# Petrol backpack leaf blower

**Who needs it, and why**
- Grounds crews who clear wet leaves from parks and roadsides all day, away from mains power.
- They wear it on the back and aim the air with the right hand.

**Volume and cost**
- 30,000 a year.
- Factory cost: 240 euros at most.

**What it must do**
- Blow 1,050 m3/h at 75 m/s or more from the nozzle.
- Run on plain pump petrol; crews get oil mixtures wrong.
- Run for an hour at full throttle on one filling.
- Start by hand. The starter takes 200 N pulls daily, and 400 N once.
- Throttle worked by the aiming hand, with 25 N at most, and able to stay set without squeezing.

**Size and mass**
- Dry mass: 12 kg at most.
- The body, without its air tubes, fits a van rack bay 550 mm wide and 600 mm high.
- Nozzle at least 900 mm from the body along the air tube.
- The outer part of the tube comes off without tools, in pieces no longer than 400 mm.

**Wearer**
- One harness for small and large wearers, in summer or winter clothes.
- The hand position moves at least 100 mm along the tube.
- Vibration at the hand: 2.5 m/s2 at most.
- Fan and hot parts out of reach; safety to EN 15503.

**Handling and environment**
- -10 to 40 °C, rain, dust, and spilt petrol and oil.
- 3 g when the wearer jumps off a truck bed; 10 g loose in a van.

**Service**
- Air filter cleaned without tools.
- Spark plug changed with the covers in place.

The designer's answer:

## What the air jet demands

The nozzle follows from the brief. 1,050 m3/h is 0.292 m3/s; at 75 m/s that needs 3,890 mm2, a bore of 70.4 mm. I take 70 mm.

The fan must move more than the nozzle passes. I allow 0.06 m3/s for engine cooling, and 0.04 and 0.02 m3/s for leaks past the wheel's lip and the flywheel, so about 0.41 m3/s in all. A 240 mm wheel at 7,000 rpm has a rim speed of 88 m/s. With about 65 m/s of swirl it takes 1.2 × 0.41 × 88 × 65 = 2.8 kW. That sets the engine.

Other loads:
- **Worn:** 12 kg plus 1.8 kg of petrol and oil, at 3 g, is about 400 N, or 200 N per strap.
- **Van:** a full tank of 1.9 kg at 10 g is 186 N, or 93 N per tank screw.
- **Starting:** 400 N on a rope at 33 mm radius is 13 Nm.

## Fitting a fan, an engine and petrol behind one back

| Choice | Taken | Alternative | Why it loses |
|---|---|---|---|
| Engine | 75 cm3 four-stroke | Two-stroke | Needs oil mixed into the petrol |
| Drive | Fan on the flywheel | Fan beside the engine, on a belt | About 400 mm of casing plus 266 mm of engine housing exceeds 550 mm |
| Wheel | 240 mm | 280 mm | Power grows with the fifth power of diameter: 2.2 times, about 6 kW |
| Next to the wearer | Fan | Engine | Puts a 350 °C muffler at the wearer's back |
| Petrol | Under the engine | Above it | A spill would run onto a 180 °C cylinder |
| Air filter | Flat on top | Standing on end | The 166 mm element on its 427 mm high floor ends at 593 mm, leaving 7 mm for the cover |
| Casing | Glass-filled PP | Die-cast magnesium | The cost aim does not allow casting and machining two large shells |

The crank therefore points front to back. From the wearer outwards come cushion, frame, intake guards, fan, engine and recoil starter. The tank fills the space behind the fan casing and below the sump.

## Keeping the engine's shake off the wearer

Engine, fan and covers form one unit on three rubber mounts, 25 mm across and 20 mm high. Two stand on the frame's shelf, 314 mm apart; the third sits high on the back plate. Three points seat on a moulded frame that is not quite flat; a fourth would not. Skirts round the lower mounts stop 3 mm above the frame and act as bump stops. Only hoses and the control sleeve cross from tank and frame to the engine.

The frame is one PP moulding with 4 mm walls, which also forms feet and carrying handle. Ribs under the shelf and three gussets up the back carry the overhanging unit.

## Fan and air path

Fourteen backward-curved vanes are moulded with the wheel's back; a separate shroud is welded on their ends. A plain ring at rim speed sees density × speed² = 1,360 × 88² = 10.5 MPa. The vanes' pull, the weld and the bolt holes raise that; the stress there has to be worked out against warm, fatigued nylon, and the wheel then spun above its speed. The lip runs 2 mm inside the casing's eye, and the faces 3 mm apart.

The casing parts on the fan's middle plane. Its halves close round a bead on the elbow, so the elbow swivels without a separate bearing. A foam ring seals it. A 60 x 30 mm port bleeds cooling air from the spiral into the engine's baffle.

Then come bellows and three tubes. The two outer tubes, 333 and 312 mm long, twist off. The last tube narrows from a 73 mm bore to 70 mm.

## Starting, and the hand on the tube

Two opposed pawls drive the crank's cup, so their forces cancel on the plastic axle. At 400 N on the rope each carries 13.2 Nm / 28 mm / 2 = 236 N. A friction plate swings them out together.

The trigger's 35 mm cable arm turns 20°, which pulls the cable 12 mm. A cruise lever lifts the same arm, and a disc spring holds it by friction. The stop switch sits in the handle. The handle's slit ring slides on the tube, and a rib keeps it from turning.

## Pieces, materials and processes

| Pieces | Material | Process | What it asks of the shape |
|---|---|---|---|
| Frame, guards, filter base and cover | PP | Injection moulding | Even walls, draft, ribs instead of lumps; slides for the guards' slots |
| Fan casing halves | PP-GF30 | Injection moulding | Cored bosses, tongue and groove at the parting |
| Impeller, shroud | PA6-GF30 | Injection moulding, ultrasonic weld, balancing | Drafted vanes, ridges on their ends |
| Engine housing, handle halves, trigger, grip | PA6 | Injection moulding | Slides for side louvres |
| Starter housing, reel, pawls, handle holder, cruise lever, knobs, strap anchors, mount retainers | PA6-GF30 | Injection moulding | Cored sections |
| Fuel cap | PA6 | Injection moulding, thread cut afterwards | Lead-in and relief |
| Tank, elbow, tubes | HDPE | Blow moulding, trimmed | Round corners, one wall |
| Bellows | LDPE | Blow moulding | Sloping folds |
| Intake duct and lid | LDPE | Injection moulding, hot-plate weld | Tongue and groove |
| Plug cover, oil surround | EPDM, NBR | Rubber moulding | Small undercuts |
| Meshes, clamping bars, friction plate | DC01 steel, zinc-plated | Stamping | Webs wider than the sheet |
| Cushion | Foam | Foam moulding | Wells for the clip heads |
| Seals of fuel cap and elbow | NBR, foam | Cut from sheet on a steel-rule die | Flat, of one thickness |
| Trigger spring | Spring steel | Coiling | Plain round wire |

At 30,000 a year moulds pay for themselves. The two guards share one mould, as do the two retainers.

**Bought:** the engine, complete with ignition, carburettor, baffle and shielded muffler; rubber mounts, filters, straps, buckles, starter rope and eyelet, throttle cable, the other springs, switch, clips, inserts and screws. The M6 fasteners in frame, rear casing and wheel tighten on steel limiters.

## Building it

1. Press limiters and inserts into the mouldings. Screw the rear casing to the engine through clamping bars.
2. Weld and balance the wheel, and screw it to the flywheel.
3. Lay the elbow in its groove and close the front casing.
4. Add filter base, upper mount, housing, starter, duct, filter and cover.
5. Screw the guards to the frame and set the unit on it; fit the lower mounts, then the tank.
6. Fit cushion and straps, then bellows, handle with its tube, and the two outer tubes. Connect hoses, cable and wires; fill, run, and test the stop switch.

## Check against the brief

| Target | Verdict |
|---|---|
| 1,050 m3/h at 75 m/s | To be tested, and may be missed: estimate 1,020 to 1,055 m3/h at 74 to 76 m/s. If it falls short, the wheel must grow, and the engine's power with it. The frame's side ribs cover about a third of the guards' 36 side slots, as much as 12 whole ones. So the guards have 20 more in their upper and lower walls, no wider than those at the sides |
| Plain petrol | Met: four-stroke with its own oil |
| One hour | Met on paper: 2.1 L; 2.8 kW at an assumed 400 g/kWh burns 1.5 L/h, so 1.4 h |
| Starter, 200 and 400 N | To be tested: the reel's pawl stops are the tightest place, an estimated 70 MPa against about 75 if both pawls pull equally. One may lead, so the stops must be thickened first |
| Trigger 25 N, stays set | To be tested: the finger's force, and whether the cruise lever's friction holds the setting, both depend on the carburettor's return spring |
| 12 kg | Missed: 11.96 kg calculated, without hoses, wires, throttle cable and sleeve, an estimated 0.1 kg more, and with no margin for moulding tolerance. The engine housing and filter cover must get thinner walls, but half a millimetre off both saves 0.1 kg at most. How thin they can be, and which other mouldings must follow, has to be worked out against that tolerance and the 10 g load |
| 550 x 600 mm | Met: about 480 x 526 mm, elbow included |
| Nozzle 900 mm away | Met: 1,029 mm from the elbow's end |
| Loose pieces 400 mm | Met: 333 mm |
| Harness | To be tested on wearers: 600 to 950 mm |
| Hand position 100 mm | Met: about 130 mm with the ring on its rib. It slides 28 mm further, but runs off the rib there, until only the clamp stops it turning; the rib must be lengthened or end in a stop |
| Vibration 2.5 m/s2 | To be tested |
| Fan and hot parts out of reach, EN 15503 | Fan missed: the guards' slots are 7 mm wide and over 30 mm from the wheel, but the gap between the two guards widens to 11 mm, only about 50 mm from the wheel, and lets a finger in. The frame's middle gusset must be deepened to fill it. Hot parts missed: the tailpipe ends about 20 mm inside a window 22 mm wide, which needs a steel grille. The rest of the standard is to be tested |
| Climate, rain and spills | To be tested |
| 3 g and 10 g | To be tested; the tank's inserts have only the 3 mm blown wall round them, so they need pull-out and leak tests. The power unit's pull on its three mounts, up to 1.2 kN at 10 g, has to be compared with their rating |
| Filter without tools | Met: two hand knobs |
| Plug with covers on | Met: a rubber cover opens a way for a 16 mm plug socket |
| 240 euros | Not costed; plastic casings, shared moulds and a complete bought engine serve it. Engine price, mouldings and assembly must be added up before release |

Trade-offs I accept:

- The tank must come off before the engine housing, because it hides two screws.
- The handle's lean is fixed, and moving its ring needs a key and a spanner.
- The mesh bosses may leave slight sink marks in the housing's roof.

Still open:

- The shelf's tank end sags an estimated 6 mm when worn, so about 18 mm at 3 g. Stress and creep in its ribs have to be calculated, and the ribs thickened to suit.
- The engine's supplier must confirm 2.8 kW at 7,000 rpm.

The model that follows doesn't have the thinner walls, the thicker pawl stops and shelf ribs, the deeper middle gusset, the tailpipe's grille, or the longer rib or stop on the handle tube; they must be in before release.

design.py (build123d, millimetres) builds the pieces and their assembly, and ends with product, the parts list, where each made piece names the folder of its shop programs. Its other words: bodies: what moves as one, the first standing still; joins: how the copies of a body hold; joints: a tree, each at 0 in the pose drawn; after: joints that move first; holds_by: the pair that keeps a setting, or hand, or load; lifted: off the floor for this move; flexible: thin and springy; stops: copies that meet at the end of a range; loops: pins that close a linkage; couples: gears, screws, belts and cables; springs: their two ends; cables: drawn only; order: each copy with the way it comes from, and how far; show: about six seconds of the product at work; comes_out: pulls right out; slack: loose by nature, but captive; along: threaded on before the wire is fixed; tube: a soft hose that may be pinched shut; flexes: a piece that bends as the hinge; yearly: how many are made in a year; spec: the ratings, loads, sizes and flows of such a product. Part 1 of 3:

FILE: design.py
"""Petrol backpack leaf blower: a 75 cm3 four-stroke engine turns a centrifugal fan on a moulded frame."""
from functools import cache
from math import atan2, copysign, cos, hypot, pi, radians, sin, tan

from build123d import *


CUT, KEEP = Mode.SUBTRACT, Mode.INTERSECT
SIDES = (1, -1)
FORWARD, UP, DOWN = (0, 1, 0), (0, 0, 1), (0, 0, -1)
WALL, DRAFT, SLIGHT = 3, 1, 0.6
PILOT, CLEAR, BOSS = 3.8, 5.5, 12  # for 4.8 tapping screws
SMALL_PILOT, SMALL_CLEAR, SMALL_BOSS = 2.8, 4, 8  # for 3.5 tapping screws
M6_CLEAR, INSERT_HOLE, INSERT_BOSS = 6.6, 7, 14  # M6 screws and heat-set inserts
WASHER_T, M5_WASHER_T = 1.6, 1  # large washers M6 and M5
LIMITER = (M6_CLEAR, 10, 4)  # steel compression limiter (bore, diameter, length): M6 screws tighten on it, and not on the plastic
LIMITER_HOLE = LIMITER[1] - 0.08
GRIP, EAR_T = 7, 4  # thickness under the heads of casing screws, and of the ears of housings

# The power unit is drawn about the crank: X right, Y up, Z behind the fan's middle plane.
FAN_Y, CRANK_Z = 200, 215
FAN = Plane.XZ.shift_origin((0, 0, CRANK_Z)).offset(-FAN_Y).location

# Frame; outlines are (across, along or up, corner radius)
FRAME_WALL, BASE_Z, BACK_Y, CORNER_R = 4, 30, 334, 75
BASE = [(161, 0, 28), (166, 262)]
EAR = [(150, 72), (201, 132, 30), (201, 170, 30), (169, 205), (169, 240), (150, 240)]
CHEEK = [(169, 52, 20), (112, 150)]
BACK = [(112, 60), (112, 395, 80), (90, 524, 52)]
WING = [(341, [(117, 70), (117, 380), (100, 403)]), (353, [(141, 70), (141, 353), (101, 407)]), (400, [(174, 70), (174, 357), (102, 411)])]
FRAME_SIDE = [(-5, 0), (324, 0), (366, 45), (366, 355), (354, 420), (354, 540), (-5, 540)]
HAND_HOLE = [(66, 446, 24), (84, 490, 15)]
FOOT_X, FOOT_Y, FRONT_FOOT_Y, RIB_X, RIB_END = 93, 77, 250, 135, 296
RIBS, RIB_FROM = (32, 64), 90  # ribs and gussets carry the shelf when the blower is worn
SPINE_RIB = [(190, BASE_Z - 1), (282, 85, 40), (282, 170, 200), (305, 354), (BACK_Y + 2, 354), (BACK_Y + 2, BASE_Z - 1)]
SIDE_RIB, SIDE_RIB_X = [(200, BASE_Z - 1), (284, 85, 40), (290, 150, 200), (BACK_Y + 6, 360), (BACK_Y + 6, BASE_Z - 1)], 107
STRAP_W, STRAP_T, STRAP_TOP, STRAP_SLOT, PAD_W, PAD_T = 38, 1.5, (40, 511), (44, 5), 56, 9
STRAP_EYE, EYE_X, GATHER_W = (326, 31), (166, 172.5), 20  # the lower strap is gathered through an eye at (y, z) in the side wall, which lies between these x
ANCHOR_W, ANCHOR_T, ANCHOR_TAB = 11, 4, 2.5
BUCKLE_AT, BUCKLE_BAR = (105, 398, 180), 4  # the buckle is placed by the bar that adjusts the strap
ANCHORS = [Pos(s * STRAP_TOP[0], BACK_Y, STRAP_TOP[1]) * Plane.XZ.location for s in SIDES]
CUSHION, CUSHION_T, CLIP_GRIP = [(102, 122, 25), (102, 380, 60), (78, 436, 25)], 16, 3.6
CLIPS = [(s * x, z) for s in SIDES for x, z in ((40, 140), (84, 345), (40, 356))] + [(0, 418)]
GUARD, GUARD_DEPTH = [(102, -108, 45), (102, 108, 45)], 77
GUARD_SCREWS = [(40, 101), (95, 0), (40, -101)]

# Dampers
DAMPER_D, DAMPER_H, DAMPER_PLATE, DAMPER_STUD = 25, 20, 2, 18  # buffer mount 25 x 20 with two M6 studs
SHIELD_W, SHIELD_R, SHIELD_GAP, TOWER_D = 43, 13, 3, 44
DAMPER_X, DAMPER_Y, TOP_DAMPER_Y, TOP_DAMPER_Z = 157, 150, 160, 60
LEG_Z, RETAINER_R, RETAINER_RISE, RETAINER_T, RETAINER_BOSS = 28, 24, 14, 4, 15
RETAINER_SCREWS, STUD_Z = [(0, 48), (-32.5, 13), (32.5, 13)], FAN_Y - LEG_Z - DAMPER_Y
LEG = [(60, -95), (100, -30), (143, -30), (139, -65, 10), (165, -116, 60), (178, -135, 40), (199.5, -146, 6), (199.5, -167.5, 4), (112, -167.5, 6), (70, -128)]
LEG_CHANNEL = [(40, 0), (170, 0), (170, -80), (136, -92, 4), (137, -128, 10), (100, -150), (40, -150)]

# Fan; the spiral's rows are (angle, radius of its centre line, radius of its section)
IMPELLER_R, VANES, HUB_R, HUB_BOLT_R, FAN_GAP, SHROUD_T = 120, 14, 42, 28, 3, 3
WELD_DEPTH, WELD_RIDGE, REGISTER_D = 0.7, 0.5, 30
EYE_GAP, FLYWHEEL_GAP = 2, 1.5  # the casing's air leaks through these, round the shroud's lip and the flywheel
DRUM_R, DRUM_Z, EYE_R, MOUNT_Z, FLYWHEEL_Z, FLYWHEEL_R = 127, 27, 70, 41, 34, 52
SPIRAL = [(318, 104, 29.5), (290, 109, 30), (270, 113, 30.5), (250, 117, 31), (224, 122, 32), (198, 127, 33), (178, 131, 34.5), (157, 135, 36),
          (134, 140, 38.5), (110, 145, 41), (92, 149, 43), (75, 153, 45), (57, 158.5, 47.5), (40, 166, 50), (20, 179, 52.5)]
SHROUD_Z = WALL + FAN_GAP - DRUM_Z
RIM_ROWS, FLANGE, FLANGE_T = (1, 3, 5, 7, 9, 11, 13, 14), 6, 4.5
OUTLET_AT, OUTLET_TILT, OUTLET_R, COLLAR_L = (189, 20), 17, 54, 36
OUTLET = Plane(OUTLET_AT, x_dir=(-cos(radians(OUTLET_TILT)), -sin(radians(OUTLET_TILT)), 0), z_dir=(sin(radians(OUTLET_TILT)), -cos(radians(OUTLET_TILT)), 0)).location
COLLAR_LUG, LUG_POCKET = [(120, -31), (142.8, -31), (144.5, -21, 3), (138.5, -1, 2), (124, -1, 2), (123, -16)], [(123.4, -30, 1), (140, -30, 1), (141.3, -21, 1), (136, -4, 1), (127, -4, 1), (126, -16)]
COLLAR_SCREWS, COLLAR_BOSS = [(OUTLET_R + 10, 20), (-OUTLET_R - 11.5, 22)], (13, 48, 12)  # (across, along); the outer boss is (width, height behind, height in front)
SEAL_SEAT, ELBOW_START, SWIVEL_SEAL = 1.2, 4.5, (5, 98.6, 108.8)  # a foam ring (thickness, bore, diameter) seals the elbow
ENGINE_SCREWS, BAR_W, BAR_T = [(66, y) for y in (-40, 0, 40)], 16, 2
COOLING_PORT, COOLING_DUCT, DUCT_MOUTH = (60, 30, 4, (0, 139)), (82, 100, 6, (0, 116)), 71  # (width, height, corner, middle)
SKIRT, SKIRT_TOP = [(42, -88, 12), (68, -71, 12), (117, -71, 29), (117, 66, 20), (122, 92, 20), (110, 182, 25)], 212

# Engine housing; side outlines are (Z, Y, corner radius)
HOUSING_WALL, HOUSING_Z, HOUSING_BACK = 2.8, 62, 196
HOUSING_FRONT = [(42, -91, 26), (70, -74, 10), (133, -74, 26), (133, 22, 60), (111, 190, 40), (76, 235)]
SHOULDER = [(HOUSING_BACK, 55, 60), (187, 130, 60), (173, 167, 40), (146, 188, 40), (40, 214)]
FACET, FACET_ANGLE, FACET_ENDS = Plane((-105, 0, 0), x_dir=(0, 0, 1), z_dir=(-16, 1, 0)), 43, [(98, 240), (98, -46), (220, -60), (220, 240)]  # the plane of its rear edge
SPINE = [(215, 40), (205.5, 135, 150), (197, 172, 25), (172, 187, 40), (40, 220)]
SPINE_FOOT = [(194, 40), (185, 130, 60), (171.5, 166, 30), (145, 186, 40), (40, 212)]
SPINE_X, SPINE_FLARE, SPINE_GROOVES = (19, 32), (2.6, 4.6), (90, 108, 126, 145, 164)  # half widths of ridge and foot at the crank, and the angles at which they grow
HOUSING_SCREWS, CHANNEL_D, EAR_HOOD = [(87, 207), (136.5, 54), (60, -86)], 10.4, (15, 14)  # the hood round the right side's screw is (diameter, length)
CLIP_AT, CLIP_DROP, CLIP_T = (-HOUSING_SCREWS[-1][0], HOUSING_SCREWS[-1][1]), 14, 1  # the clip of the control sleeve, under a housing screw
MUFFLER_GUARD, GUARD_PLAN = [(98, 28.5), (145, 43), (145, 94), (98, 114)], [(60, 40), (136.4, 40), (129.8, 177.5, 3), (100, 201), (60, 201)]
EXHAUST_WINDOW, TAILPIPE_AT, TAILPIPE_END = [(104, 36.5, 2), (126.5, 44, 2), (126.5, 95, 2), (104, 105, 2)], (116, 66), 168
MESH_AT, MESH_W, MESH_T, MESH_BEND_R, HEX_PITCH, HEX_WEB = (54, 33, 183), 27, 0.6, 1, 6, 1
MESH_FLATS, MESH_SCREWS = [(92, 21), (39, 31), (31, 32), (46, -84), (8.3, 0)], [(1, 6), (1, 17)]  # (length, bend after it); the last is a tab under the roof
MESH_TAB_HOLES, TAB_BOSS = [(s * 9, 4.7) for s in SIDES], (42, 24)  # the hole next to the spine takes a screw; its boss is (length, depth of core)
MESH_WINDOWS = [[(43, 88), (59, 60), (61, 127), (43, 108)], [(44, 124), (62, 139), (63, 157), (53, 169), (45, 154)]]
SLOT_W, SLOTS = 5.5, [(70, 34, 70), (70, 76, 143), (80, 38, 86), (80, 92, 131), (90, 42, 118)]
ROOF_SLOTS, ROOF_SLOT_Z = [(68, 162), (77.5, 148), (87, 136)], 100
LOUVRE_W, LOUVRE_PITCH, LOUVRE_TILT, LOUVRE_AT, LOUVRE_END, LOUVRE_X = 5.5, 12, 14.5, (156, -15), 70, 100  # from LOUVRE_END the slots run on as grooves
UPPER_LOUVRES, MIDDLE_LOUVRES = [(58, 106), (152, 106), (149, 144), (141, 157), (58, 178.5)], [(58, 29), (169, 1), (169, 37), (58, 37)]
LOWER_LOUVRES = [(58, -55), (156, -55), (153, -10), (58, 14.5)]
KEY_HOLES = [(122, 121), (95, 141), (96, 31)]
OIL_WINDOW, OIL_AT, OIL_Z = [(50, -46, 5), (99, -44, 5), (101, 22, 6), (86, 27, 8), (62, 19, 8), (50, -2, 8)], (72, -19), 176
CARB_AT, CARB_R, CYLINDER_Y = (128, 142), 29, 66  # the carburettor is at (Z, Y)
MUFFLER, MUFFLER_X, MUFFLER_GAP, TAILPIPE_GAP, MUFFLER_SKIN = (76, 124, 18, (120, 92)), (52, 97), 5, 2, 0.6
PRIMER_AT, CHOKE_R, CHOKE_ANGLE, CHOKE_SWING = (135, 82), 58, 215, 25
PLUG_Z, PLUG_L, PLUG_W = 124, 76, 34
SPARK_AT, SOCKET_WAY = (100, 0), 22  # the spark plug stands under its cover at (Z, X), with a way of that diameter for a 16 mm plug socket

# Recoil starter
STARTER = [(24, -62), (44, -51), (44, 49), (34, 64)]
STARTER_SHOULDER, STARTER_FACE = [(21, -43), (43, -37), (43, 35), (20.5, 45)], [(20, -39), (41.5, -33), (41.5, 27), (20, 38)]
STARTER_Z, STARTER_KNEE, STARTER_BACK, STARTER_WALL = 194, 227, 233, 2.5
STARTER_CHEEKS, SPINE_TIP, SCALLOP_D = [(50, 180), (50, 229.5), (21.5, 231), (18.5, 235)], (21, 53), 15  # the spine's tip lies in a notch of the starter
STARTER_SCREWS = [(49.5, 16), (-49.5, 16), (0, -65.5)]
REEL_R, DRUM_CORE_R, ROPE_R, ROPE_Z, ROPE_ANGLE, GUIDE_L = 39, 22, 33, 209, 144, 56
EYELET_BORE, EYELET_D, EYELET_RIM, EYELET_SEAT, EYELET_TAIL_D, EYELET_L = 7.2, 9.6, 1.5, 9, 8.4, 28
AXLE_D, AXLE_TIP_D, ARBOR_D, STARTER_RIB_Z = 11, 8, 15, 223.2
DRAG_BORE, DRAG_D, DRAG_T, DRAG_H = 8.2, 14, 0.15, 0.6  # wave spring, at its working height
REEL_Z, ARBOR_Z, PLATE_T = 202.5, 213.5, 1.5
PLATE_Z, PLATE_D, PLATE_BORE, PLATE_SLOT_W, SPIRAL_TURNS = 193.5, 51, 8.2, 3.6, 20
PAWL_AT, PAWL_PEG, PAWL_SWING, PAWL_HALF, PAWL_T, PAWL_PIN, CUP_R = (14, 0), (1, -8.5), 35, 4, 4, 5.5, 29
PAWL_PLACES = [Rot(0, 0, angle) for angle in (90, 270)]  # two pawls face each other, so that their drive does not bend the axle
AXLE_END = PLATE_Z - DRAG_H
GUIDE = Rot(0, 0, ROPE_ANGLE) * Location((0, ROPE_R, ROPE_Z), (0, 90, 0)) * Rot(0, 0, 90)

# Air cleaner; the cover's rows are (x, outline in y and z)
FILTER_Y, FILTER_L, FILTER_W, FILTER_FLOOR, FILTER_SEAT = 195, 160, 64, CRANK_Z + SKIRT_TOP, 463
FILTER_SCREWS, FILTER_NUT, SEALING_T = [(s * x, y) for s in SIDES for x, y in ((68, 176), (25, 191))], (8, 4), 2  # square nuts DIN 557
KNOB_X, KNOB_D, KNOB_Z, SPIGOT_AT, SPIGOT_R = 92, 35, 486, (203, 444.5), 14
KNOB_H, KNOB_SKIRT, KNOB_HUB, KNOB_WING, KNOB_BOLT, KNOB_TURN = 20, 7, 15, (11.5, 9), (25, 12), 55  # wings (root, tip); the bolt is (length, height of its head)
COVER = [(38, (133, 141, 504, 243, 262)), (44, (104, 143, 504, 243, 262)), (60, (89, 136, 503, 243, 262)), (88, (97, 139, 499, 243, 262)), (91, (102, 142, 496, 241, 260)), (120, (108, 145, 489, 240, 259))]
COVER_END, COVER_HEM = Plane((118, 0, 390), x_dir=FORWARD, z_dir=(25, 0, 2)), [(130, 380), (130, 411), (112, 411), (95, 426), (45, 426), (36, 441)]
COVER_ARCH = [(141, 400), (155, 462, 6), (228, 462, 6), (239, 400)]  # the left end is open for the duct
OUTER_ARCH, INNER_ARCH, ARCH_STEP = [(128, 10), (153, 74, 6), (220, 74, 12), (239, 10)], [(140, 10), (156, 53.5, 3), (213, 53.5, 4), (225, 10)], 6  # on the right end
NOTCH = Plane((111.6, FILTER_Y + 2, 470), x_dir=FORWARD, z_dir=(-1, 0, 3.5))  # the keel of the thumb notch below each knob
DUCT_WALL, DUCT_END_X, DUCT_X, DUCT_T, DUCT_PLAY = 2.5, -104, -132, 31, 0.4  # the clip closes the play
DUCT_ENDS, DUCT_SEAM = (CARB_R + 15, SPIGOT_R + 13), 2

# Fuel tank; rows are (z, outline in x and y)
TANK_WALL, TANK_TOP, SADDLE_Z, TANK_EDGE_R = 3, 132, 118.5, 6
TANK_FRONT = [(42, BASE_Z + 9, 8), (52, BASE_Z, 8), (140, BASE_Z), (140, TANK_TOP), (67, TANK_TOP, 12), (42, SADDLE_Z, 12)]  # a channel below, a saddle for the sump above
TANK_SHOULDER, PANEL_H, PANEL_FLANK = 120, 5, 36
TANK = [(BASE_Z - 5, [(61, 11, 30), (95, 24, 14), (114, 116, 10)]), (TANK_SHOULDER, [(70, 10, 30), (116, 17, 14), (135, 122, 10)]), (TANK_TOP + 5, [(70, 10.3, 30), (115.5, 17.5, 14), (134.5, 121.5, 10)])]
TANK_REAR, TANK_SIDE = Plane.XZ.offset(-10.3), Plane((107, 20, 80), x_dir=(19, 100, 0), z_dir=(100, -19, -23))
SIDE_PANEL = [(6, -39, 8), (88, -39, 8), (93.5, 44, 8), (4, 44, 8)]
REAR_PANEL = [(-62.5, 59, 8), (62.5, 59, 8), (75, 101.5, 8), (-66.5, 101.5, 8)]  # its left corner keeps out from under the filler
TANK_SLOT, SLOT_DEPTH = (102, 8.6, 4, (0, 106.5)), 2.3
TANK_SCREWS, TANK_POCKET, GROMMET_AT, GROMMET_D = [(s * 72, 68) for s in SIDES], (12, 14), (-88, 92), 16
TANK_INSERT, PICKUP, PICKUP_Z = (12.08, 11, 9), (14, 28), BASE_Z + TANK_WALL + 0.5  # (diameter, height, depth of thread), (diameter, length)
NECK_R, NECK_PITCH, NECK_TILT, CAP_R, CAP_H = 20, 5, 30, 26, 24
THREAD_H, THREAD_FLANK, CAP_BORE, CAP_ROOT, CAP_GROOVE, CAP_RELIEF = 2, 20, 20.4, 22.3, 1.6, (-0.2, -7)
THREAD_START, CAP_THREAD_START = -17, -21.8  # the seal presses their lower flanks together
CAP_SEAL = (2, 28, 40.8)
NECK = Location((-87, -33, 143), (90 - NECK_TILT, 0, 0))

# Air tubes
ELBOW_R, ELBOW_WALL, ELBOW_NECK, ELBOW_BEND_R, ELBOW_ANGLE, ELBOW_SPIGOT, ELBOW_SWING = 51, 2.5, 47, 76, 76, 40, 2
CUFF_L, CUFF_R, BELLOWS_WALL, BELLOWS_R, FOLDS, FOLD_PITCH, FOLD_DEPTH, BELLOWS_L, BELLOWS_BEND = 26, 48, 1.2, 56, 14, 15.5, 9, 237, 12
CUFF_WALL = BELLOWS_WALL - 0.04  # the cuffs are a little tight
BEAD_H, BEAD_L = 0.8, 8  # a bead on each spigot lies behind the cuff and its clip
TUBE_R, TUBE_WALL, TUBE_PLAY, SOCKET_L, LUG_BACK, OUTLET_BORE = 38.5, 2, 0.3, 60, 26, 70
TUBE_CUFF_R = TUBE_R - BEAD_H
TUBE_L, LUG_R, LUG_SUNK, RIB_R, RIB_SUNK, RIB_ENDS = (275, 333, 312), 7, 4, 9, 5.5, (CUFF_L + 3, 187)
HOLDER_AT, HOLDER_W, HOLDER_WALL, POST_H, HANDLE_LEAN, CLAMP_Y, CLAMP_HALF = 66, 28, 4, 70, 30, -60, 10

# Control handle, drawn forward (X) and up its length (Y)
HANDLE = [(-31, -13, 8), (15, -13, 10), (16, 112, 4), (45, 116, 8), (51, 148, 24), (12, 177, 12), (-12, 174, 8), (-21, 131, 12), (-17, 108, 40), (-17, 27, 4), (-31, 19, 8)]
HANDLE_HALF, HANDLE_WALL, HANDLE_SCREWS, POST_SCREW, POST_HALF, POST_WEB = 15, 2.5, [(22, 156), (5, 70)], (-0.5, 16), 7, 2
PIVOT, THROTTLE, ARM_ANGLE, ARM_L, TRIGGER_HALF, CRUISE_R = (24, 131), 20, 200, 35, 6, 27
SPRING_Y, SPRING_FROM, SPRING_TO, SPRING_D, SPRING_WIRE, SLEEVE_X, SLEEVE_D = 101, -6, 22, 8, 0.6, -21, 11
DISC_BORE, DISC_D, DISC_T, DISC_H = 10.2, 20, 0.5, 0.7  # disc spring under the cruise lever, at its working height
JOURNAL_D, JOURNAL_END, CRUISE_PIN, CABLE_SEAT = 10, HANDLE_HALF + DISC_H + WALL, 5, (-11.5, 36)
CRUISE_OFFSET = 4.25 + CRUISE_PIN / 2
SWITCH_CUT = (19.2, 13)  # cut-out of a 21 x 15 rocker switch
SWITCH = Plane((-16.4, 153, 0), x_dir=(9, 43, 0), z_dir=(-43, 9, 0)).location


def slope(angle):
    return tan(radians(angle))


def polar(r, angle):
    return Vector(r * cos(radians(angle)), r * sin(radians(angle)))


def both(points):
    """The right half of an outline, and its mirror image."""
    return points + [(-x, *rest) for x, *rest in reversed(points)]


def oblong(length, width, r=0, at=(0, 0)):
    x, y, *_ = at
    return [(x + a * length / 2, y + b * width / 2, r) for a, b in ((1, -1), (1, 1), (-1, 1), (-1, -1))]


def outline(points, inset=0):
    """A closed outline through corners (x, y) or (x, y, radius), moved in by inset."""
    at = [Vector(p[:2]) for p in points]
    turn = copysign(1, sum(a.cross(b).Z for a, b in zip(at, at[1:] + at[:1])))
    corners = []
    for before, here, after, point in zip(at[-1:] + at, at, at[1:] + at[:1], points):
        a, b = (here - before).normalized(), (after - here).normalized()
        bend = atan2(a.cross(b).Z, a.dot(b))
        here += Vector(0, 0, turn).cross(a + b) * inset / (1 + a.dot(b))
        if any(point[2:]):
            r = max(point[2] - inset * copysign(1, bend * turn), 0.5)
            t = r * tan(abs(bend) / 2)
            corners.append((here - a * t, here + (b - a).normalized() * (hypot(r, t) - r), here + b * t))
        else:
            corners.append((here,))
    edges = []
    for corner, after in zip(corners, corners[1:] + corners[:1]):
        edges += [Edge.make_three_point_arc(*corner)] if len(corner) == 3 else []
        edges.append(Edge.make_line(corner[-1], after[0]))
    return Wire(edges)

def prism(points, z0, z1, draft=DRAFT, inset=0, on=Plane.XY):
    """The outline at z0, extruded to z1; it narrows by the draft, or widens if that is negative."""
    if draft < 0:
        return prism(points, z1, z0, -draft, inset + abs(z1 - z0) * slope(draft), on)
    face = max((Face(outline(p, inset)) for p in (points, points[::-1])), key=lambda f: f.normal_at().Z)
    solid = Solid.extrude_taper(face, (0, 0, abs(z1 - z0)), draft) if draft else Solid.extrude(face, (0, 0, abs(z1 - z0)))
    return on.location * Pos(0, 0, z0) * (solid if z1 > z0 else solid.mirror(Plane.XY))

def pin(d, z0, z1, at=(0, 0), draft=SLIGHT, on=Plane.XY):
    """A round boss or hole of diameter d at z0, drafted toward z1."""
    foot, length = Plane((*tuple(at)[:2], z0), z_dir=(0, 0, z1 - z0)), abs(z1 - z0)
    return on.location * (Solid.make_cone(d / 2, d / 2 - length * slope(draft), length, foot) if draft else Solid.make_cylinder(d / 2, length, foot))


def insert_hole(z0, z1, length, at=(0, 0)):
    """A straight seat for a heat-set insert at z0, and a drafted core beyond it."""
    return [pin(INSERT_HOLE, z0, z0 + copysign(length + 1, z1 - z0), at, 0), pin(M6_CLEAR, z0, z1, at)]


def ear(d, z0, z1, at):
    """A round-ended lug for a screw, reaching toward the Z axis."""
    return prism(oblong(2 * d, d, d / 2 - 0.1, (hypot(*at) - d / 2, 0)), z0, z1).rotate(Axis.Z, atan2(at[1], at[0]) * 180 / pi)


def lofted(rows, on=Plane.XY):
    """Straight blends through rows of (z, outline, inset)."""
    return on.location * Solid.make_loft([Pos(0, 0, z) * outline(points, inset) for z, points, inset in rows], ruled=True)


def turned(points, angle=360):
    """The outline (radius, z), revolved about Z."""
    return Solid.revolve(Face(Plane.XZ.location * outline(points)), angle, Axis.Z)


def rounded(solid, axis, radius, ends=(-1,)):
    return solid.fillet(radius, [edge for end in ends for edge in solid.faces().sort_by(axis)[end].edges()])


def facing(at, way):
    return Plane(at, z_dir=way).location


# ---- Frame and harness

@cache
def frame_body(inset):
    """The frame as a solid; it runs on below the floor and to the front, where it is open."""
    top, back = BASE_Z - inset, BACK_Y + inset
    tower_y = FAN_Y + TOP_DAMPER_Z + DAMPER_H + inset
    with BuildPart() as body:
        add(rounded(prism(both(BASE), top, -5, SLIGHT * (1 - inset), inset), Axis.Z, 5 - inset))
        corner = [(236 + inset, -5), (236 + inset, top), (back, top, CORNER_R + inset), (back, 160), (400, 160), (400, -5)]
        add(prism(corner, -200, 200, 0, on=Plane.YZ) & prism(both([(168.4 + inset * 0.3, -5)] + CHEEK), -230, -400, -1.5, inset, Plane.XZ))
        add(rounded(prism(both(BACK), -back, -400, -4, inset, Plane.XZ), Axis.Y, 9 - inset, (0,)))
        add(lofted([(-y - inset * 0.9, both(points), inset * 0.7) for y, points in WING], Plane.XZ))
        add(pin(TOWER_D - 2 * inset, -tower_y, -back - 5, (0, CRANK_Z + TOP_DAMPER_Y), -4, Plane.XZ))
        add(prism(both(HAND_HOLE), -BACK_Y + 1, -402, 3, -inset, Plane.XZ), mode=CUT)
    return body.part


def frame_arches():
    """What is left open between the feet."""
    rear = prism([(FOOT_X, -1), (FOOT_X - 9, 18, 8), (9 - FOOT_X, 18, 8), (-FOOT_X, -1)], 5, -FRAME_WALL - 4, 0, on=Plane.XZ)
    side = [(FOOT_Y, -1), (FOOT_Y + 20, BASE_Z - FRAME_WALL, 6), (FRONT_FOOT_Y - 48, BASE_Z - FRAME_WALL, 6), (FRONT_FOOT_Y, -1)]
    return [rear] + [prism(side, s * (RIB_X + 10), s * 220, 0, on=Plane.YZ) for s in SIDES]


def strap_slots():
    """A slot for the upper end of each strap; the tabs of its anchor are pressed into its ends."""
    return [prism(oblong(*STRAP_SLOT, 0.8), 0, -30, 0, on=Plane(place)) for place in ANCHORS]


def strap_eyes():
    return [prism(oblong(7, GATHER_W + 4, 2, STRAP_EYE), s * (EYE_X[0] - 3), s * 260, -DRAFT, on=Plane.YZ) for s in SIDES]


def base_holes():
    return [pin(LIMITER_HOLE, BASE_Z - FRAME_WALL - 2, BASE_Z, at, 0) for at in TANK_SCREWS + [(s * DAMPER_X, DAMPER_Y) for s in SIDES]]


def frame_gussets():
    """Ribs from the shelf up the back plate, between the guards and beside them."""
    ribs = [(0, SPINE_RIB)] + [(s * SIDE_RIB_X, SIDE_RIB) for s in SIDES]
    return [(prism(side, x - 5, x + 5, 0, on=Plane.YZ) & prism(oblong(4.6, 800, at=(x, 0)), -BACK_Y - 7, -180, 0.51, on=Plane.XZ)) - frame_body(FRAME_WALL / 2) for x, side in ribs]


def make_frame():
    under = BASE_Z - FRAME_WALL
    with BuildPart() as frame:
        add(frame_body(0))
        add(frame_body(FRAME_WALL), mode=CUT)
        add(frame_arches(), mode=CUT)
        add([prism([(s * x, *rest) for x, *rest in EAR], BASE_Z, under, 3) for s in SIDES])
        ribs = [(oblong(3.6, 42, at=(s * (FOOT_X + 2), 23)), -1) for s in SIDES]  # the feet's inner walls
        ribs += [(oblong(3.2, RIB_END - 2, at=(s * x, RIB_END / 2 + 1)), z) for s in SIDES for x, z in ((FOOT_X + 2, 2), (RIB_X, 11))]
        ribs += [(oblong(3.2, RIB_END - RIB_FROM, at=(s * x, (RIB_END + RIB_FROM) / 2)), 2) for s in SIDES for x in RIBS]
        ribs += [(oblong(2 * x, 3.2, at=(0, DAMPER_Y + s * 15)), z) for s in SIDES for x, z in ((RIB_X, 2), (DAMPER_X + 3, 13))]
        add([prism(points, z, 45, -1.3, 0.5) & frame_body(FRAME_WALL / 2) for points, z in ribs])
        add(frame_gussets())
        add(prism(FRAME_SIDE, -220, 220, 0, on=Plane.YZ), mode=KEEP)
        add(base_holes() + strap_eyes(), mode=CUT)
        holes = [(CLEAR, (s * x, CRANK_Z + y)) for s in SIDES for x, y in GUARD_SCREWS] + [(6, at) for at in CLIPS]
        add([pin(d, 1 - BACK_Y, -BACK_Y - FRAME_WALL - 1, at, 0, Plane.XZ) for d, at in holes] + strap_slots(), mode=CUT)
        add(pin(LIMITER_HOLE, -FAN_Y, -BACK_Y, (0, CRANK_Z + TOP_DAMPER_Y), 0, Plane.XZ), mode=CUT)
    return frame.part


def guard_slots():
    """In the side, and in the upper and lower walls; they leave room for the screws."""
    side = [prism(oblong(GUARD_DEPTH - 12, 7, 1, (GUARD_DEPTH / 2, y)), -125, -70, 0.5, -0.3, Plane.ZY) for y in range(-90, 91, 10) if y]
    return side + [prism(oblong(7, GUARD_DEPTH - 12, 1, (x, GUARD_DEPTH / 2)), s * 131, s * 96, 0.5, -0.3, Plane.XZ) for s in SIDES for x in (20, 30, 50, 60, 70)]


def make_guard():
    """One half of the screen round the fan's eye."""
    with BuildPart() as guard:
        add(prism(both(GUARD), 0, GUARD_DEPTH, -DRAFT))
        add(prism(both(GUARD), 0, GUARD_DEPTH, -DRAFT, WALL), mode=CUT)
        add(guard_slots(), mode=CUT)
        add([pin(BOSS - 2, 0, 18, at) for at in GUARD_SCREWS])
        add([pin(PILOT, 0, 18, at) for at in GUARD_SCREWS], mode=CUT)
        add(prism(oblong(200, 300, at=(-96, 0)), 0, GUARD_DEPTH, -DRAFT), mode=CUT)
    return guard.part


def make_cushion():
    """The heads of its clips lie deep in wells, away from the wearer's back."""
    with BuildPart() as cushion:
        add(rounded(prism(both(CUSHION), 0, CUSHION_T, 3), Axis.Z, 5))
        add([hole for at in CLIPS for hole in (pin(8, 0, CUSHION_T, at, 0), pin(19, CLIP_GRIP + 0.4, CUSHION_T, at, -5))], mode=CUT)
    return cushion.part


def make_clip():
    barb = -CLIP_GRIP - FRAME_WALL - 0.1
    return turned([(0, barb - 5), (2, barb - 5), (3.4, barb), (2.95, barb), (2.95, -CLIP_GRIP), (3.9, -CLIP_GRIP), (3.9, 0), (9, 0), (8, 2), (0, 2)])


def anchor_section():
    return both([(ANCHOR_W / 2, STRAP_T), (ANCHOR_W / 2 - 0.1, STRAP_T + ANCHOR_T, 3.2)])


def make_anchor():
    """It slips into the loop at a strap's end, and lies across the frame's slot; its tabs keep it there."""
    length, width = (size + 0.08 for size in STRAP_SLOT)
    with BuildPart() as anchor:
        add(prism(anchor_section(), -length / 2 - 1, length / 2 + 1, 0, on=Plane.YZ) & prism(oblong(length + 0.6, ANCHOR_W + 2, 5), STRAP_T, 9, 3))
        add([prism(oblong(ANCHOR_TAB, width, 0.8, (s * (length - ANCHOR_TAB) / 2, 0)), STRAP_T, -3.6, 0) for s in SIDES])
        chamfer([edge for face in anchor.faces().group_by(Axis.Z)[0] for edge in face.edges()], 0.4)
    return anchor.part


def webbing(run, t=STRAP_T):
    """A band along an open run of corners (y, z) or (y, z, radius), seen from the side."""
    line = FilletPolyline([p[:2] for p in run], radius=[p[2] for p in run[1:-1]])
    return Solid.extrude(Plane.YZ.offset(-200).location * Face(line.wire().offset_2d(t / 2)), (400, 0, 0))


def strap_run(rows, *bands):
    """Webbing seen from the rear; rows are (x, z, width)."""
    front = [(x + w / 2, z) for x, z, w in rows] + [(x - w / 2, z) for x, z, w in reversed(rows)]
    return Part() + bands & prism(front, -270, -470, 0, on=Plane.XZ)


@cache
def make_strap():
    """The padded part, from its sewn loop above the hand hole to the buckle, on which it is sewn."""
    (top_x, top_z), (x, y, z), r = STRAP_TOP, BUCKLE_AT, (BUCKLE_BAR + STRAP_T) / 2
    end = z + 51
    run = [(BACK_Y, top_z), (384, top_z, 24), (416, 390, 200), (y + r, end + 30, 40), (y + r, end)]
    bar = oblong(BUCKLE_BAR, BUCKLE_BAR, at=(y, end))
    loop = prism(bar, -200, 200, 0, -STRAP_T, Plane.YZ) - prism(bar, -200, 200, 0, on=Plane.YZ)
    rows = [(x, z, STRAP_W), (x, end + 20, STRAP_W), (x - 6, end + 40, PAD_W), (top_x - 3, 420, PAD_W), (top_x, 470, STRAP_W), (top_x, 530, STRAP_W)]
    outside, inside = (ANCHORS[0] * prism(anchor_section(), -STRAP_W / 2, STRAP_W / 2, 0, -grow, Plane.YZ) for grow in (STRAP_T, 0.1))
    return strap_run(rows, loop, webbing(run), webbing([(391.5, 470), (413, 390, 200), (y + 3, end + 45)], PAD_T)) + outside - inside


@cache
def make_lower_strap():
    """Its end is gathered, looped through the frame's eye and knotted. It runs round the buckle's middle bar, and its folded tail lets the harness out from 600 to 950 mm."""
    (eye_y, eye_z), (inner, outer), (x, y, z), r = STRAP_EYE, EYE_X, BUCKLE_AT, (BUCKLE_BAR + STRAP_T) / 2
    middle, knot = (inner + outer) / 2, y - 32
    loop = [(inner, eye_y + 3.5, 0.6), (outer, eye_y + 3.5, 0.6), (outer, knot, 2), (inner, knot, 2)]
    run = [(knot + 8, eye_z), (y - r - 2, eye_z, 8), (y - r - 2, z + r, 1), (y + r, z + r, 1), (y + r, z - r, 1), (y - r, z - r, 1), (y - r, 70, 1), (y + 1, 70, 1), (y + 1, z - 16, 1), (y + 5, z - 16, 1), (y + 5, 80)]
    rows = [(middle - 2, 20, 12), (middle - 3, 36, 12), (134, 62, STRAP_W - 6), (x, z - 25, STRAP_W), (x, z + 10, STRAP_W)]
    band = strap_run(rows, webbing(run))
    with BuildPart() as strap:
        add([prism(loop, eye_z + k * GATHER_W / 3 - GATHER_W / 6, eye_z + k * GATHER_W / 3 + GATHER_W / 6, 0, -1.5 - 1.3 * abs(k)) for k in (-1, 0, 1)])  # gathered in pleats
        add(prism(loop, 0, 60, 0), mode=CUT)
        for k, (height, lean) in enumerate(((26, 0), (24, 12), (19, -8))):  # the turns of the knot
            turn = Plane(Location((middle, knot + 5 + 8 * k, eye_z), (lean, 0, 0)) * Plane.XZ.location)
            add(rounded(prism(oblong(16 - k, height, 6), -5, 5, 0, on=turn), Axis(turn.origin, turn.z_dir), 3, (0, -1)))
        add([band, prism([(middle - 3, 22), (middle + 6, 27), (outer + 9, 19), (outer + 16, 4), (outer + 1, 4), (outer - 3, 15)], -knot - 4, -knot - 7, 0, on=Plane.XZ)])  # with its loose end
    return strap.part


def make_buckle():
    """Side-release buckle for 38 mm webbing, closed, drawn about the bar that adjusts the strap."""
    bar = BUCKLE_BAR / 2
    with BuildPart() as buckle:
        add(prism(both([(bar, -10), (bar, 6), (4.25, 10), (4.25, 36), (bar, 45), (bar, 53)]), -21.75, 21.75, 0, on=Plane.YZ))
        add([prism(oblong(STRAP_W + 1, 4, at=(0, z)), -5, 5, 0, on=Plane.XZ) for z in (-4, 4, 47)] + [pin(20, -5, 5, (s * 27, 29), 0, Plane.XZ) for s in SIDES], mode=CUT)
    return buckle.part


def make_damper_plate():
    r = DAMPER_D / 2 - 0.3
    return turned([(0, -DAMPER_STUD), (2.28, -DAMPER_STUD), (3, 0.72 - DAMPER_STUD), (3, 0), (r, 0), (r, DAMPER_PLATE), (0, DAMPER_PLATE)])


def make_damper_rubber():
    return pin(DAMPER_D, DAMPER_PLATE, DAMPER_H - DAMPER_PLATE, draft=0)


def retainer_body(inset):
    """A round-nosed dome on a squarish neck."""
    r, half = RETAINER_R - inset, SHIELD_W / 2 - inset
    dome = Pos(0, RETAINER_RISE) * turned([(0, 0), (r + 1, 0), (r, STUD_Z + half + 3.5, r - 3), (0, STUD_Z + half + 3.5)])
    neck = prism(both([(half + 0.6, 0), (half, STUD_Z + half, SHIELD_R - inset)]), 0, -RETAINER_RISE, 0, on=Plane.XZ)
    return (dome + neck) & prism(oblong(80, 60, at=(0, 30 + inset)), 0, 60, SLIGHT * bool(inset))


def make_retainer():
    """A hollow dome on the casing's leg; the damper's stud screws into a nut inside it. Its skirt shields the rubber, and is its bump stop."""
    stud, skirt = Plane((0, 0, STUD_Z), x_dir=(1, 0, 0), z_dir=(0, 1, 0)), oblong(SHIELD_W, SHIELD_W, SHIELD_R)
    with BuildPart() as retainer:
        add(retainer_body(0))
        add([prism(both([(26, 0), (39.5, 6, 4), (39.5, 19, 5), (21, 31, 10), (7, 55, 6)]), 0, RETAINER_T)] + [pin(BOSS - 1, 0, RETAINER_BOSS, at, DRAFT) for at in RETAINER_SCREWS])
        add(prism(oblong(2.4, 8, at=(0, RETAINER_RISE + RETAINER_R + 2)), 0, RETAINER_BOSS - 3, SLIGHT))
        add(retainer_body(WALL), mode=CUT)
        add(prism(skirt, 0, SHIELD_GAP - DAMPER_H, on=stud) - prism(skirt, 0, SHIELD_GAP - DAMPER_H, -DRAFT, 3, stud))
        add([prism(oblong(2.4, 7, at=(s * 6.3, 5.5)), 46, 10, 0.5) & retainer_body(1) for s in SIDES])  # they keep the nut from turning
        add([pin(CLEAR - 0.3, 0, RETAINER_BOSS, at, -SLIGHT) for at in RETAINER_SCREWS] + [pin(M6_CLEAR, 0, WALL + 1, draft=0, on=stud)], mode=CUT)
    return retainer.part


# ---- Fan

def spiral_rows():
    """Centre, direction of flow and radius of the spiral's sections, from the tongue to the outlet."""
    at = [polar(r, angle) for angle, r, _ in SPIRAL] + [Vector(OUTLET_AT)]
    ways = [polar(1, SPIRAL[0][0] - 85)] + [((b - a).normalized() + (c - b).normalized()).normalized() for a, b, c in zip(at, at[1:], at[2:])] + [Plane(OUTLET).z_dir]
    return list(zip(at, ways, [row[2] for row in SPIRAL] + [OUTLET_R]))


def rim(offset):
    return [at + Vector(0, 0, 1).cross(way) * (r + offset) for at, way, r in spiral_rows()]


def rim_band(inner, outer, z0, z1, first=0):
    """A flat band along the spiral's rim, with draft."""
    def ring(z, less):
        a, b = (Edge.make_spline([p + Vector(0, 0, z) for p in rim(o)[first:]]) for o in (inner + less, outer - less))
        return Wire([a, Edge.make_line(a @ 1, b @ 1), b, Edge.make_line(b @ 0, a @ 0)])
    return Solid.make_loft([ring(z0, 0), ring(z1, abs(z1 - z0) * slope(2))], ruled=True)


def rim_screws():
    return [rim(BOSS / 2 + 1.6)[k] for k in RIM_ROWS]


def collar_screws():
    return [(OUTLET * Pos(x, 0, z)).position for x, z in COLLAR_SCREWS]


@cache
def spiral(inset):
    rows = spiral_rows()
    rows[0] = (rows[0][0] + rows[0][1] * inset, *rows[0][1:])
    return Solid.make_loft([Wire.make_circle(r - inset, Plane(at, x_dir=(0, 0, -1), z_dir=way)) for at, way, r in rows])


def collar(inset):
    """The outlet; inside it is the groove in which the elbow turns."""
    r, lip = ELBOW_R + 3.5, ELBOW_R + 0.5
    inside = [(0, -1), (ELBOW_R - 1.5, -1), (ELBOW_R - 1.5, SEAL_SEAT), (r, SEAL_SEAT), (r, COLLAR_L - 7), (lip, COLLAR_L - 4), (lip, COLLAR_L + 1), (0, COLLAR_L + 1)]
    outside = [(0, -2), (OUTLET_R - 1, -2), (r + WALL, 0), (r + WALL, COLLAR_L - 4), (lip + WALL, COLLAR_L), (0, COLLAR_L)]
    return OUTLET * Rot(0, 0, -90) * turned(inside if inset else outside)


@cache
def casing_body(inset, rear):
    with BuildPart() as body:
        add(rounded(pin(2 * (DRUM_R - inset), -3, DRUM_Z - inset, draft=1.5), Axis.Z, 5 - inset))
        add(spiral(inset))
        add(collar(inset))
        if rear:
            add(pin(2 * (104 - inset), DRUM_Z - 6 - inset, MOUNT_Z - inset, draft=30))
    return body.part


def casing_half(rear, *outside):
    """A half of the casing with its flange and bosses, and whatever else stands on its outside."""
    (inner, outer), (width, behind, in_front) = collar_screws(), COLLAR_BOSS
    height, lug, boss = (20, LEG_Z, behind) if rear else (GRIP, FLANGE_T + 0.5, in_front)
    square, on_outer = [(x, y, 6 if x > 0 else 3) for x, y, _ in oblong(width, width)], Plane(Location(outer, OUTLET_TILT))
    with BuildPart() as half:
        add(casing_body(0, rear))
        add([rim_band(-8, FLANGE, 0, FLANGE_T), pin(2 * (DRUM_R + FLANGE), 0, FLANGE_T, draft=2)])
        add(prism([tuple((OUTLET * Pos(x, 0, z)).position) for x, z in ((-63, -1), (-63, COLLAR_L - 2), (66, COLLAR_L - 2), (66, -1))], 0, FLANGE_T, 2))
        add([pin(BOSS, 0, height, at, DRAFT) for at in rim_screws() + [inner]])
        add([prism(COLLAR_LUG, 0, lug, SLIGHT), prism(square, 0, boss, SLIGHT, on=on_outer), prism(oblong(14, 2.8, at=(-10, 0)), 0, boss / 2, SLIGHT, on=on_outer)])
        add(outside)
        add(casing_body(WALL, rear), mode=CUT)
        split(bisect_by=Plane.XY)
        add([pin(PILOT, 0, height, at) if rear else pin(CLEAR, 0, height, at, 0) for at in rim_screws()], mode=CUT)
        add([pin(CLEAR + 0.8 * rear, 0, behind, at, SLIGHT * rear) for at in (inner, outer)], mode=CUT)
    return half.part


def retainer_screws():
    return [(s * DAMPER_X + x, BASE_Z + DAMPER_H - CRANK_Z + y) for s in SIDES for x, y in RETAINER_SCREWS]


def housing_screws():
    return [(s * x, y) for s in SIDES for x, y in HOUSING_SCREWS]


def casing_leg():
    """A channel next to the casing, open to the rear; beyond its web a box, open to the front."""
    with BuildPart() as leg:
        add(prism(LEG, 0, LEG_Z))
        add(prism(LEG, LEG_Z, WALL, SLIGHT, WALL) & prism(LEG_CHANNEL, LEG_Z, 0), mode=CUT)
        add(prism(LEG, 0, LEG_Z - WALL, DRAFT, WALL) - prism(LEG_CHANNEL, -1, LEG_Z, -DRAFT, -WALL + 0.5), mode=CUT)
        add([pin(BOSS - 2, LEG_Z - 1, 0, at) for at in retainer_screws()[:3]])
        add([pin(PILOT, LEG_Z, 0, at) for at in retainer_screws()[:3]], mode=CUT)
        mirror(about=Plane.YZ)
    return leg.solids()


def nut_channel(x, y):
    """A square nut slides in from the rear, between two ribs and over their lips, until it lies under its screw."""
    (flats, height), z, top = FILTER_NUT, FAN_Y - y, SKIRT_TOP - 3.25
    ribs = prism(oblong(flats + 5.4, 8, at=(x, top - 2.4)), 1, z + 6, 0.5)
    nut = prism(oblong(flats + 0.4, height + 0.2, at=(x, top - height / 2 - 0.1)), z - flats / 2 - 0.2, z + 6, -0.5)
    return ribs - nut - prism(oblong(CLEAR + 0.4, 9, at=(x, top - 4.4)), z + 6, WALL, 0.5)


def boss_webs():
    """Each boss of the rim is tied to the spiral by a sloping web."""
    web = prism(oblong(20, 3, at=(-10, 0)), 0, 24) & prism([(-3, 0), (-3, 17), (-20, 22), (-20, 0)], -2, 2, 0, on=Plane.XZ)
    return [Plane(at, x_dir=at - spiral_rows()[k][0], z_dir=UP).location * web for k, at in zip(RIM_ROWS, rim_screws()) if k > 11]

def make_rear_casing():
    skirt, duct = both(SKIRT + [(98, SKIRT_TOP, 12)]), oblong(*COOLING_DUCT)
    engine_screws = [(s * x, y) for s in SIDES for x, y in ENGINE_SCREWS]
    with BuildPart() as stand:  # the skirt that the engine housing and the air cleaner stand on
        add(prism(skirt, HOUSING_Z, 0, -0.6))
        add([prism(oblong(6, 3, 1, (s * (SKIRT[-1][0] + 0.5 + (SKIRT[-1][1] - y) / 7.5), y)), 0, HOUSING_Z - 1, 0.6) for s in SIDES for y in range(110, 175, 9)])
        add(prism(skirt, HOUSING_Z, WALL, 0.6, 2.6), mode=CUT)
        add([nut_channel(*at) for at in FILTER_SCREWS])
        add([pin(BOSS - 1, HOUSING_Z, 0, at, -SLIGHT) for at in housing_screws()])
        add(prism(oblong(240, 10, at=(0, SKIRT_TOP + 5)), 0, HOUSING_Z, 0), mode=CUT)
        add(prism(duct, DUCT_MOUTH, 1, -SLIGHT) - prism(duct, DUCT_MOUTH, 1, SLIGHT, 2))  # it leads cooling air to the engine's baffle
    with BuildPart() as casing:
        add(casing_half(True, stand.part, *casing_leg(), *boss_webs()))
        add(prism(LUG_POCKET, 0, LEG_Z - WALL, SLIGHT), mode=CUT)
        add(prism(oblong(9, 22, 2, (0, -COLLAR_L - 5)), ELBOW_R + 3, ELBOW_R + 6, on=Plane(Location(OUTLET_AT, OUTLET_TILT))))  # tab below the collar
        add([prism(oblong(BAR_W + 2, 98, 8, (s * ENGINE_SCREWS[0][0], 0)), MOUNT_Z - 2, MOUNT_Z - LIMITER[2]) for s in SIDES])  # seats of the clamping bars
        add(rim_band(0.8, 3.2, 0, 2.3), mode=CUT)  # groove for the front half's tongue
        add([hole for at in housing_screws() for hole in (pin(PILOT, HOUSING_Z, HOUSING_Z - 20, at), pin(6.6, 0, HOUSING_Z - 23, at))], mode=CUT)
        add([pin(LIMITER_HOLE, DRUM_Z, MOUNT_Z, at, 0) for at in engine_screws] + [pin(2 * (FLYWHEEL_R + FLYWHEEL_GAP), DRUM_Z, MOUNT_Z, draft=0)], mode=CUT)
        add(prism(oblong(*COOLING_PORT), 20, 50, -3), mode=CUT)  # it bleeds the spiral, outside the impeller's rim
        add([pin(CLEAR, SKIRT_TOP + 1, SKIRT_TOP - 3.5, (FAN_Y - y, x), 0, Plane.ZX) for x, y in FILTER_SCREWS], mode=CUT)
    return casing.part


def make_front_casing():
    seat, top = (0, TOP_DAMPER_Y), BACK_Y - FAN_Y - GUARD_DEPTH - 5
    ring = prism(both(GUARD), top, 0, -SLIGHT) - prism(both(GUARD), top, 0, SLIGHT, 2.2)  # it meets the guards
    tower = pin(DAMPER_D + 2, TOP_DAMPER_Z, 25, seat, -DRAFT) - pin(DAMPER_D - 3, TOP_DAMPER_Z, 25, seat, SLIGHT)
    with BuildPart() as casing:
        add(casing_half(False, ring, tower, pin(INSERT_BOSS, TOP_DAMPER_Z, 30, seat, -DRAFT)))
        add(rim_band(1, 3, 0, -2))
        add([pin(2 * EYE_R, 0, DRUM_Z, draft=0), *insert_hole(TOP_DAMPER_Z, TOP_DAMPER_Z - DAMPER_STUD - 1, 12, seat)], mode=CUT)
    return mirror(casing.part, Plane.XY)


def vane_line():
    return Edge.make_three_point_arc(polar(57, 0), polar(88, 20), polar(IMPELLER_R - 2.4, 31.5))


def make_impeller():
    """Backward-curved vanes."""
    front, disc, hub, r = SHROUD_Z + SHROUD_T - WELD_DEPTH, DRUM_Z - 2 * WALL - FAN_GAP, FLYWHEEL_Z - LIMITER[2], REGISTER_D / 2 - 0.05
    with BuildPart() as impeller:
        add(turned([(0, FLYWHEEL_Z + WALL), (r, FLYWHEEL_Z + WALL, 0.8), (r, FLYWHEEL_Z), (HUB_R, FLYWHEEL_Z), (HUB_R + 8, disc + WALL, 2), (IMPELLER_R, disc + WALL), (IMPELLER_R, disc),
                    (HUB_R + 6, disc, 5), (HUB_R - 2, hub, 2), (r - WALL, hub), (r - WALL - 0.5, FLYWHEEL_Z, 1), (0, FLYWHEEL_Z)]))
        with BuildSketch(Plane.XY.offset(disc + 1)), PolarLocations(0, VANES):
            SlotArc(vane_line(), 3.8)
        extrude(amount=disc + 1 - front, dir=DOWN, taper=DRAFT)
        with BuildSketch(Plane.XY.offset(front)), PolarLocations(0, VANES):  # energy directors, drawn before the weld melts them
            SlotArc(vane_line().trim(0.2, 1), 0.9)
        extrude(amount=WELD_RIDGE, dir=DOWN, taper=30)
        with PolarLocations(0, VANES):
            add(prism(oblong(44, 2.2, at=(HUB_R + 26, 0)), disc + 1, disc + 7))
        with PolarLocations(HUB_BOLT_R, 4):
            add(pin(LIMITER_HOLE, 0, FLYWHEEL_Z, draft=0), mode=CUT)
    return impeller.part


def make_shroud():
    """It ties the vanes together, which are welded into its grooves."""
    lip, back = EYE_R - EYE_GAP, SHROUD_Z + SHROUD_T
    with BuildPart() as shroud:
        add(turned([(IMPELLER_R, back), (IMPELLER_R, SHROUD_Z), (lip, SHROUD_Z, 1), (lip - 0.1, -DRUM_Z), (lip - 2.7, -DRUM_Z), (lip - 2.5, back, 3)]))
        with BuildSketch(Plane.XY.offset(back)), PolarLocations(0, VANES):  # the grooves centre it, and trap the weld's flash
            SlotArc(vane_line(), 2.8)
        extrude(amount=WELD_DEPTH + WELD_RIDGE, dir=DOWN, mode=CUT)
    return shroud.part


def make_clamping_bar():
    with BuildPart() as bar:
        with BuildSketch():
            SlotCenterToCenter(ENGINE_SCREWS[-1][1] - ENGINE_SCREWS[0][1], BAR_W)
            with Locations([(y, 0) for _, y in ENGINE_SCREWS]):
                Circle(M6_CLEAR / 2, mode=CUT)
        extrude(amount=BAR_T)
    return bar.part


# ---- Engine, bought with flywheel, ignition, air baffle, carburettor, choke, primer and shielded muffler

def make_crankcase():
    with BuildPart() as case:
        add([pin(110, 64, 164, draft=0), prism(oblong(80, 60, 12, (0, -50)), 70, 160, 0), prism(oblong(62, CYLINDER_Y, 0, (0, CYLINDER_Y / 2)), 84, 146, 0)])  # with the sump
        add([prism(oblong(146, 96, 8), 64, 70, 0)] + [pin(14, MOUNT_Z, 66, (s * x, y), 0) for s in SIDES for x, y in ENGINE_SCREWS])
        add([pin(12, 158, STARTER_Z, at, 0) for at in STARTER_SCREWS])
        add([prism(oblong(46, 34, 14, (OIL_AT[0] - 8, OIL_AT[1])), 130, 150, 0), pin(30, 140, OIL_Z + 4, OIL_AT, 0)])  # oil filler
        add([pin(20.1, 60, 170, draft=0), pin(20, OIL_Z + 4, OIL_Z - 12, OIL_AT, 0)], mode=CUT)
        add([pin(6, MOUNT_Z, MOUNT_Z + 18, (s * x, y), 0) for s in SIDES for x, y in ENGINE_SCREWS] + [pin(5, STARTER_Z, STARTER_Z - 15, at, 0) for at in STARTER_SCREWS], mode=CUT)
    return case.part


def make_cylinder():
    with BuildPart() as cylinder:
        add(prism(oblong(62, 62, 8, (115, 0)), CYLINDER_Y, 155, 0, on=Plane.ZX))
        add([prism(oblong(84, 78, 10, (115, 0)), y, y + 2, 0, on=Plane.ZX) for y in range(CYLINDER_Y + 6, 155, 6)])  # fins
        add([prism(oblong(54, 22, 6, (0, 164)), 112, 148, 0), pin(13, 150, 190, SPARK_AT, 0, Plane.ZX), pin(SOCKET_WAY, 164, 167, SPARK_AT, 0, Plane.ZX)])  # rocker cover, plug, and its cap's collar in the baffle
        add([pin(26, 20, 50, CARB_AT, 0, Plane.ZY), pin(24, -20, -52, (115, 130), 0, Plane.ZY)])  # ports
    return cylinder.part


def make_baffle():
    """Sheet round the fins and the head: all the air from the casing's duct has to pass between them."""
    sheet = [prism(oblong(*COOLING_DUCT), DUCT_MOUTH + 1, 150, 0, inset) for inset in (0, 1)]
    return sheet[0] - sheet[1] - make_cylinder()


def make_carburettor():
    """Its mouth has a bead for the intake duct, and a bracket for the primer."""
    end = -DUCT_X
    with BuildPart() as carburettor:
        add([prism(oblong(36, 44, 4, CARB_AT), 50, 86, 0, on=Plane.ZY), prism(oblong(22, 48, 10, Vector(PRIMER_AT) + (0, 13)), 92, 100, 0, on=Plane.ZY), pin(22, 100, 112, PRIMER_AT, 0, Plane.ZY)])
        add(Plane.ZY.location * Pos(CARB_AT) * turned([(0, 86), (CARB_R, 86), (CARB_R, end - 1.5), (CARB_R + 0.6, end - 0.8), (CARB_R - 1, end + 3), (CARB_R - 2, end + 3), (CARB_R - 2, 100), (0, 100)]))
    return carburettor.part


def make_primer():
    return Plane.ZY.location * Pos(PRIMER_AT) * turned([(0, 112), (9, 112), (9, 126, 8), (0, 126)])


def make_choke_lever():
    """It turns on the carburettor's mouth; its paddle stands out of the housing, below the intake duct."""
    with BuildPart() as lever:
        add([make_ring(2 * CARB_R + 0.2, 2 * CARB_R + 8, 86.2, 88.2), prism(oblong(CHOKE_R - CARB_R - 1, 10, at=((CHOKE_R + CARB_R + 1) / 2, 0)), 86.2, 88.2, 0)])
        add([prism(oblong(2, 10, at=(CHOKE_R - 1, 0)), 88, 126, 0), prism(oblong(14, 5, 2, (CHOKE_R, 0)), 122, 138, 0)])
    return Plane.ZY.location * Location(CARB_AT, CHOKE_ANGLE) * lever.part


def muffler_body(grow, start):
    return rounded(prism(oblong(*MUFFLER), -start, -MUFFLER_X[1] - grow, 0, -grow, Plane.ZY), Axis.X, 10 + grow)


def make_muffler():
    """Its flat tailpipe lies back in the housing's window, and blows straight out through it."""
    x, y = TAILPIPE_AT
    with BuildPart() as muffler:
        add([muffler_body(0, MUFFLER_X[0]), prism(oblong(30, 28, 2, (x - 11, y)), 120, 150, 0), prism(oblong(8, 28, 2, TAILPIPE_AT), 150, TAILPIPE_END, 0)])
        add(prism(oblong(6, 26, 1, TAILPIPE_AT), 140, TAILPIPE_END, 0), mode=CUT)
    return muffler.part
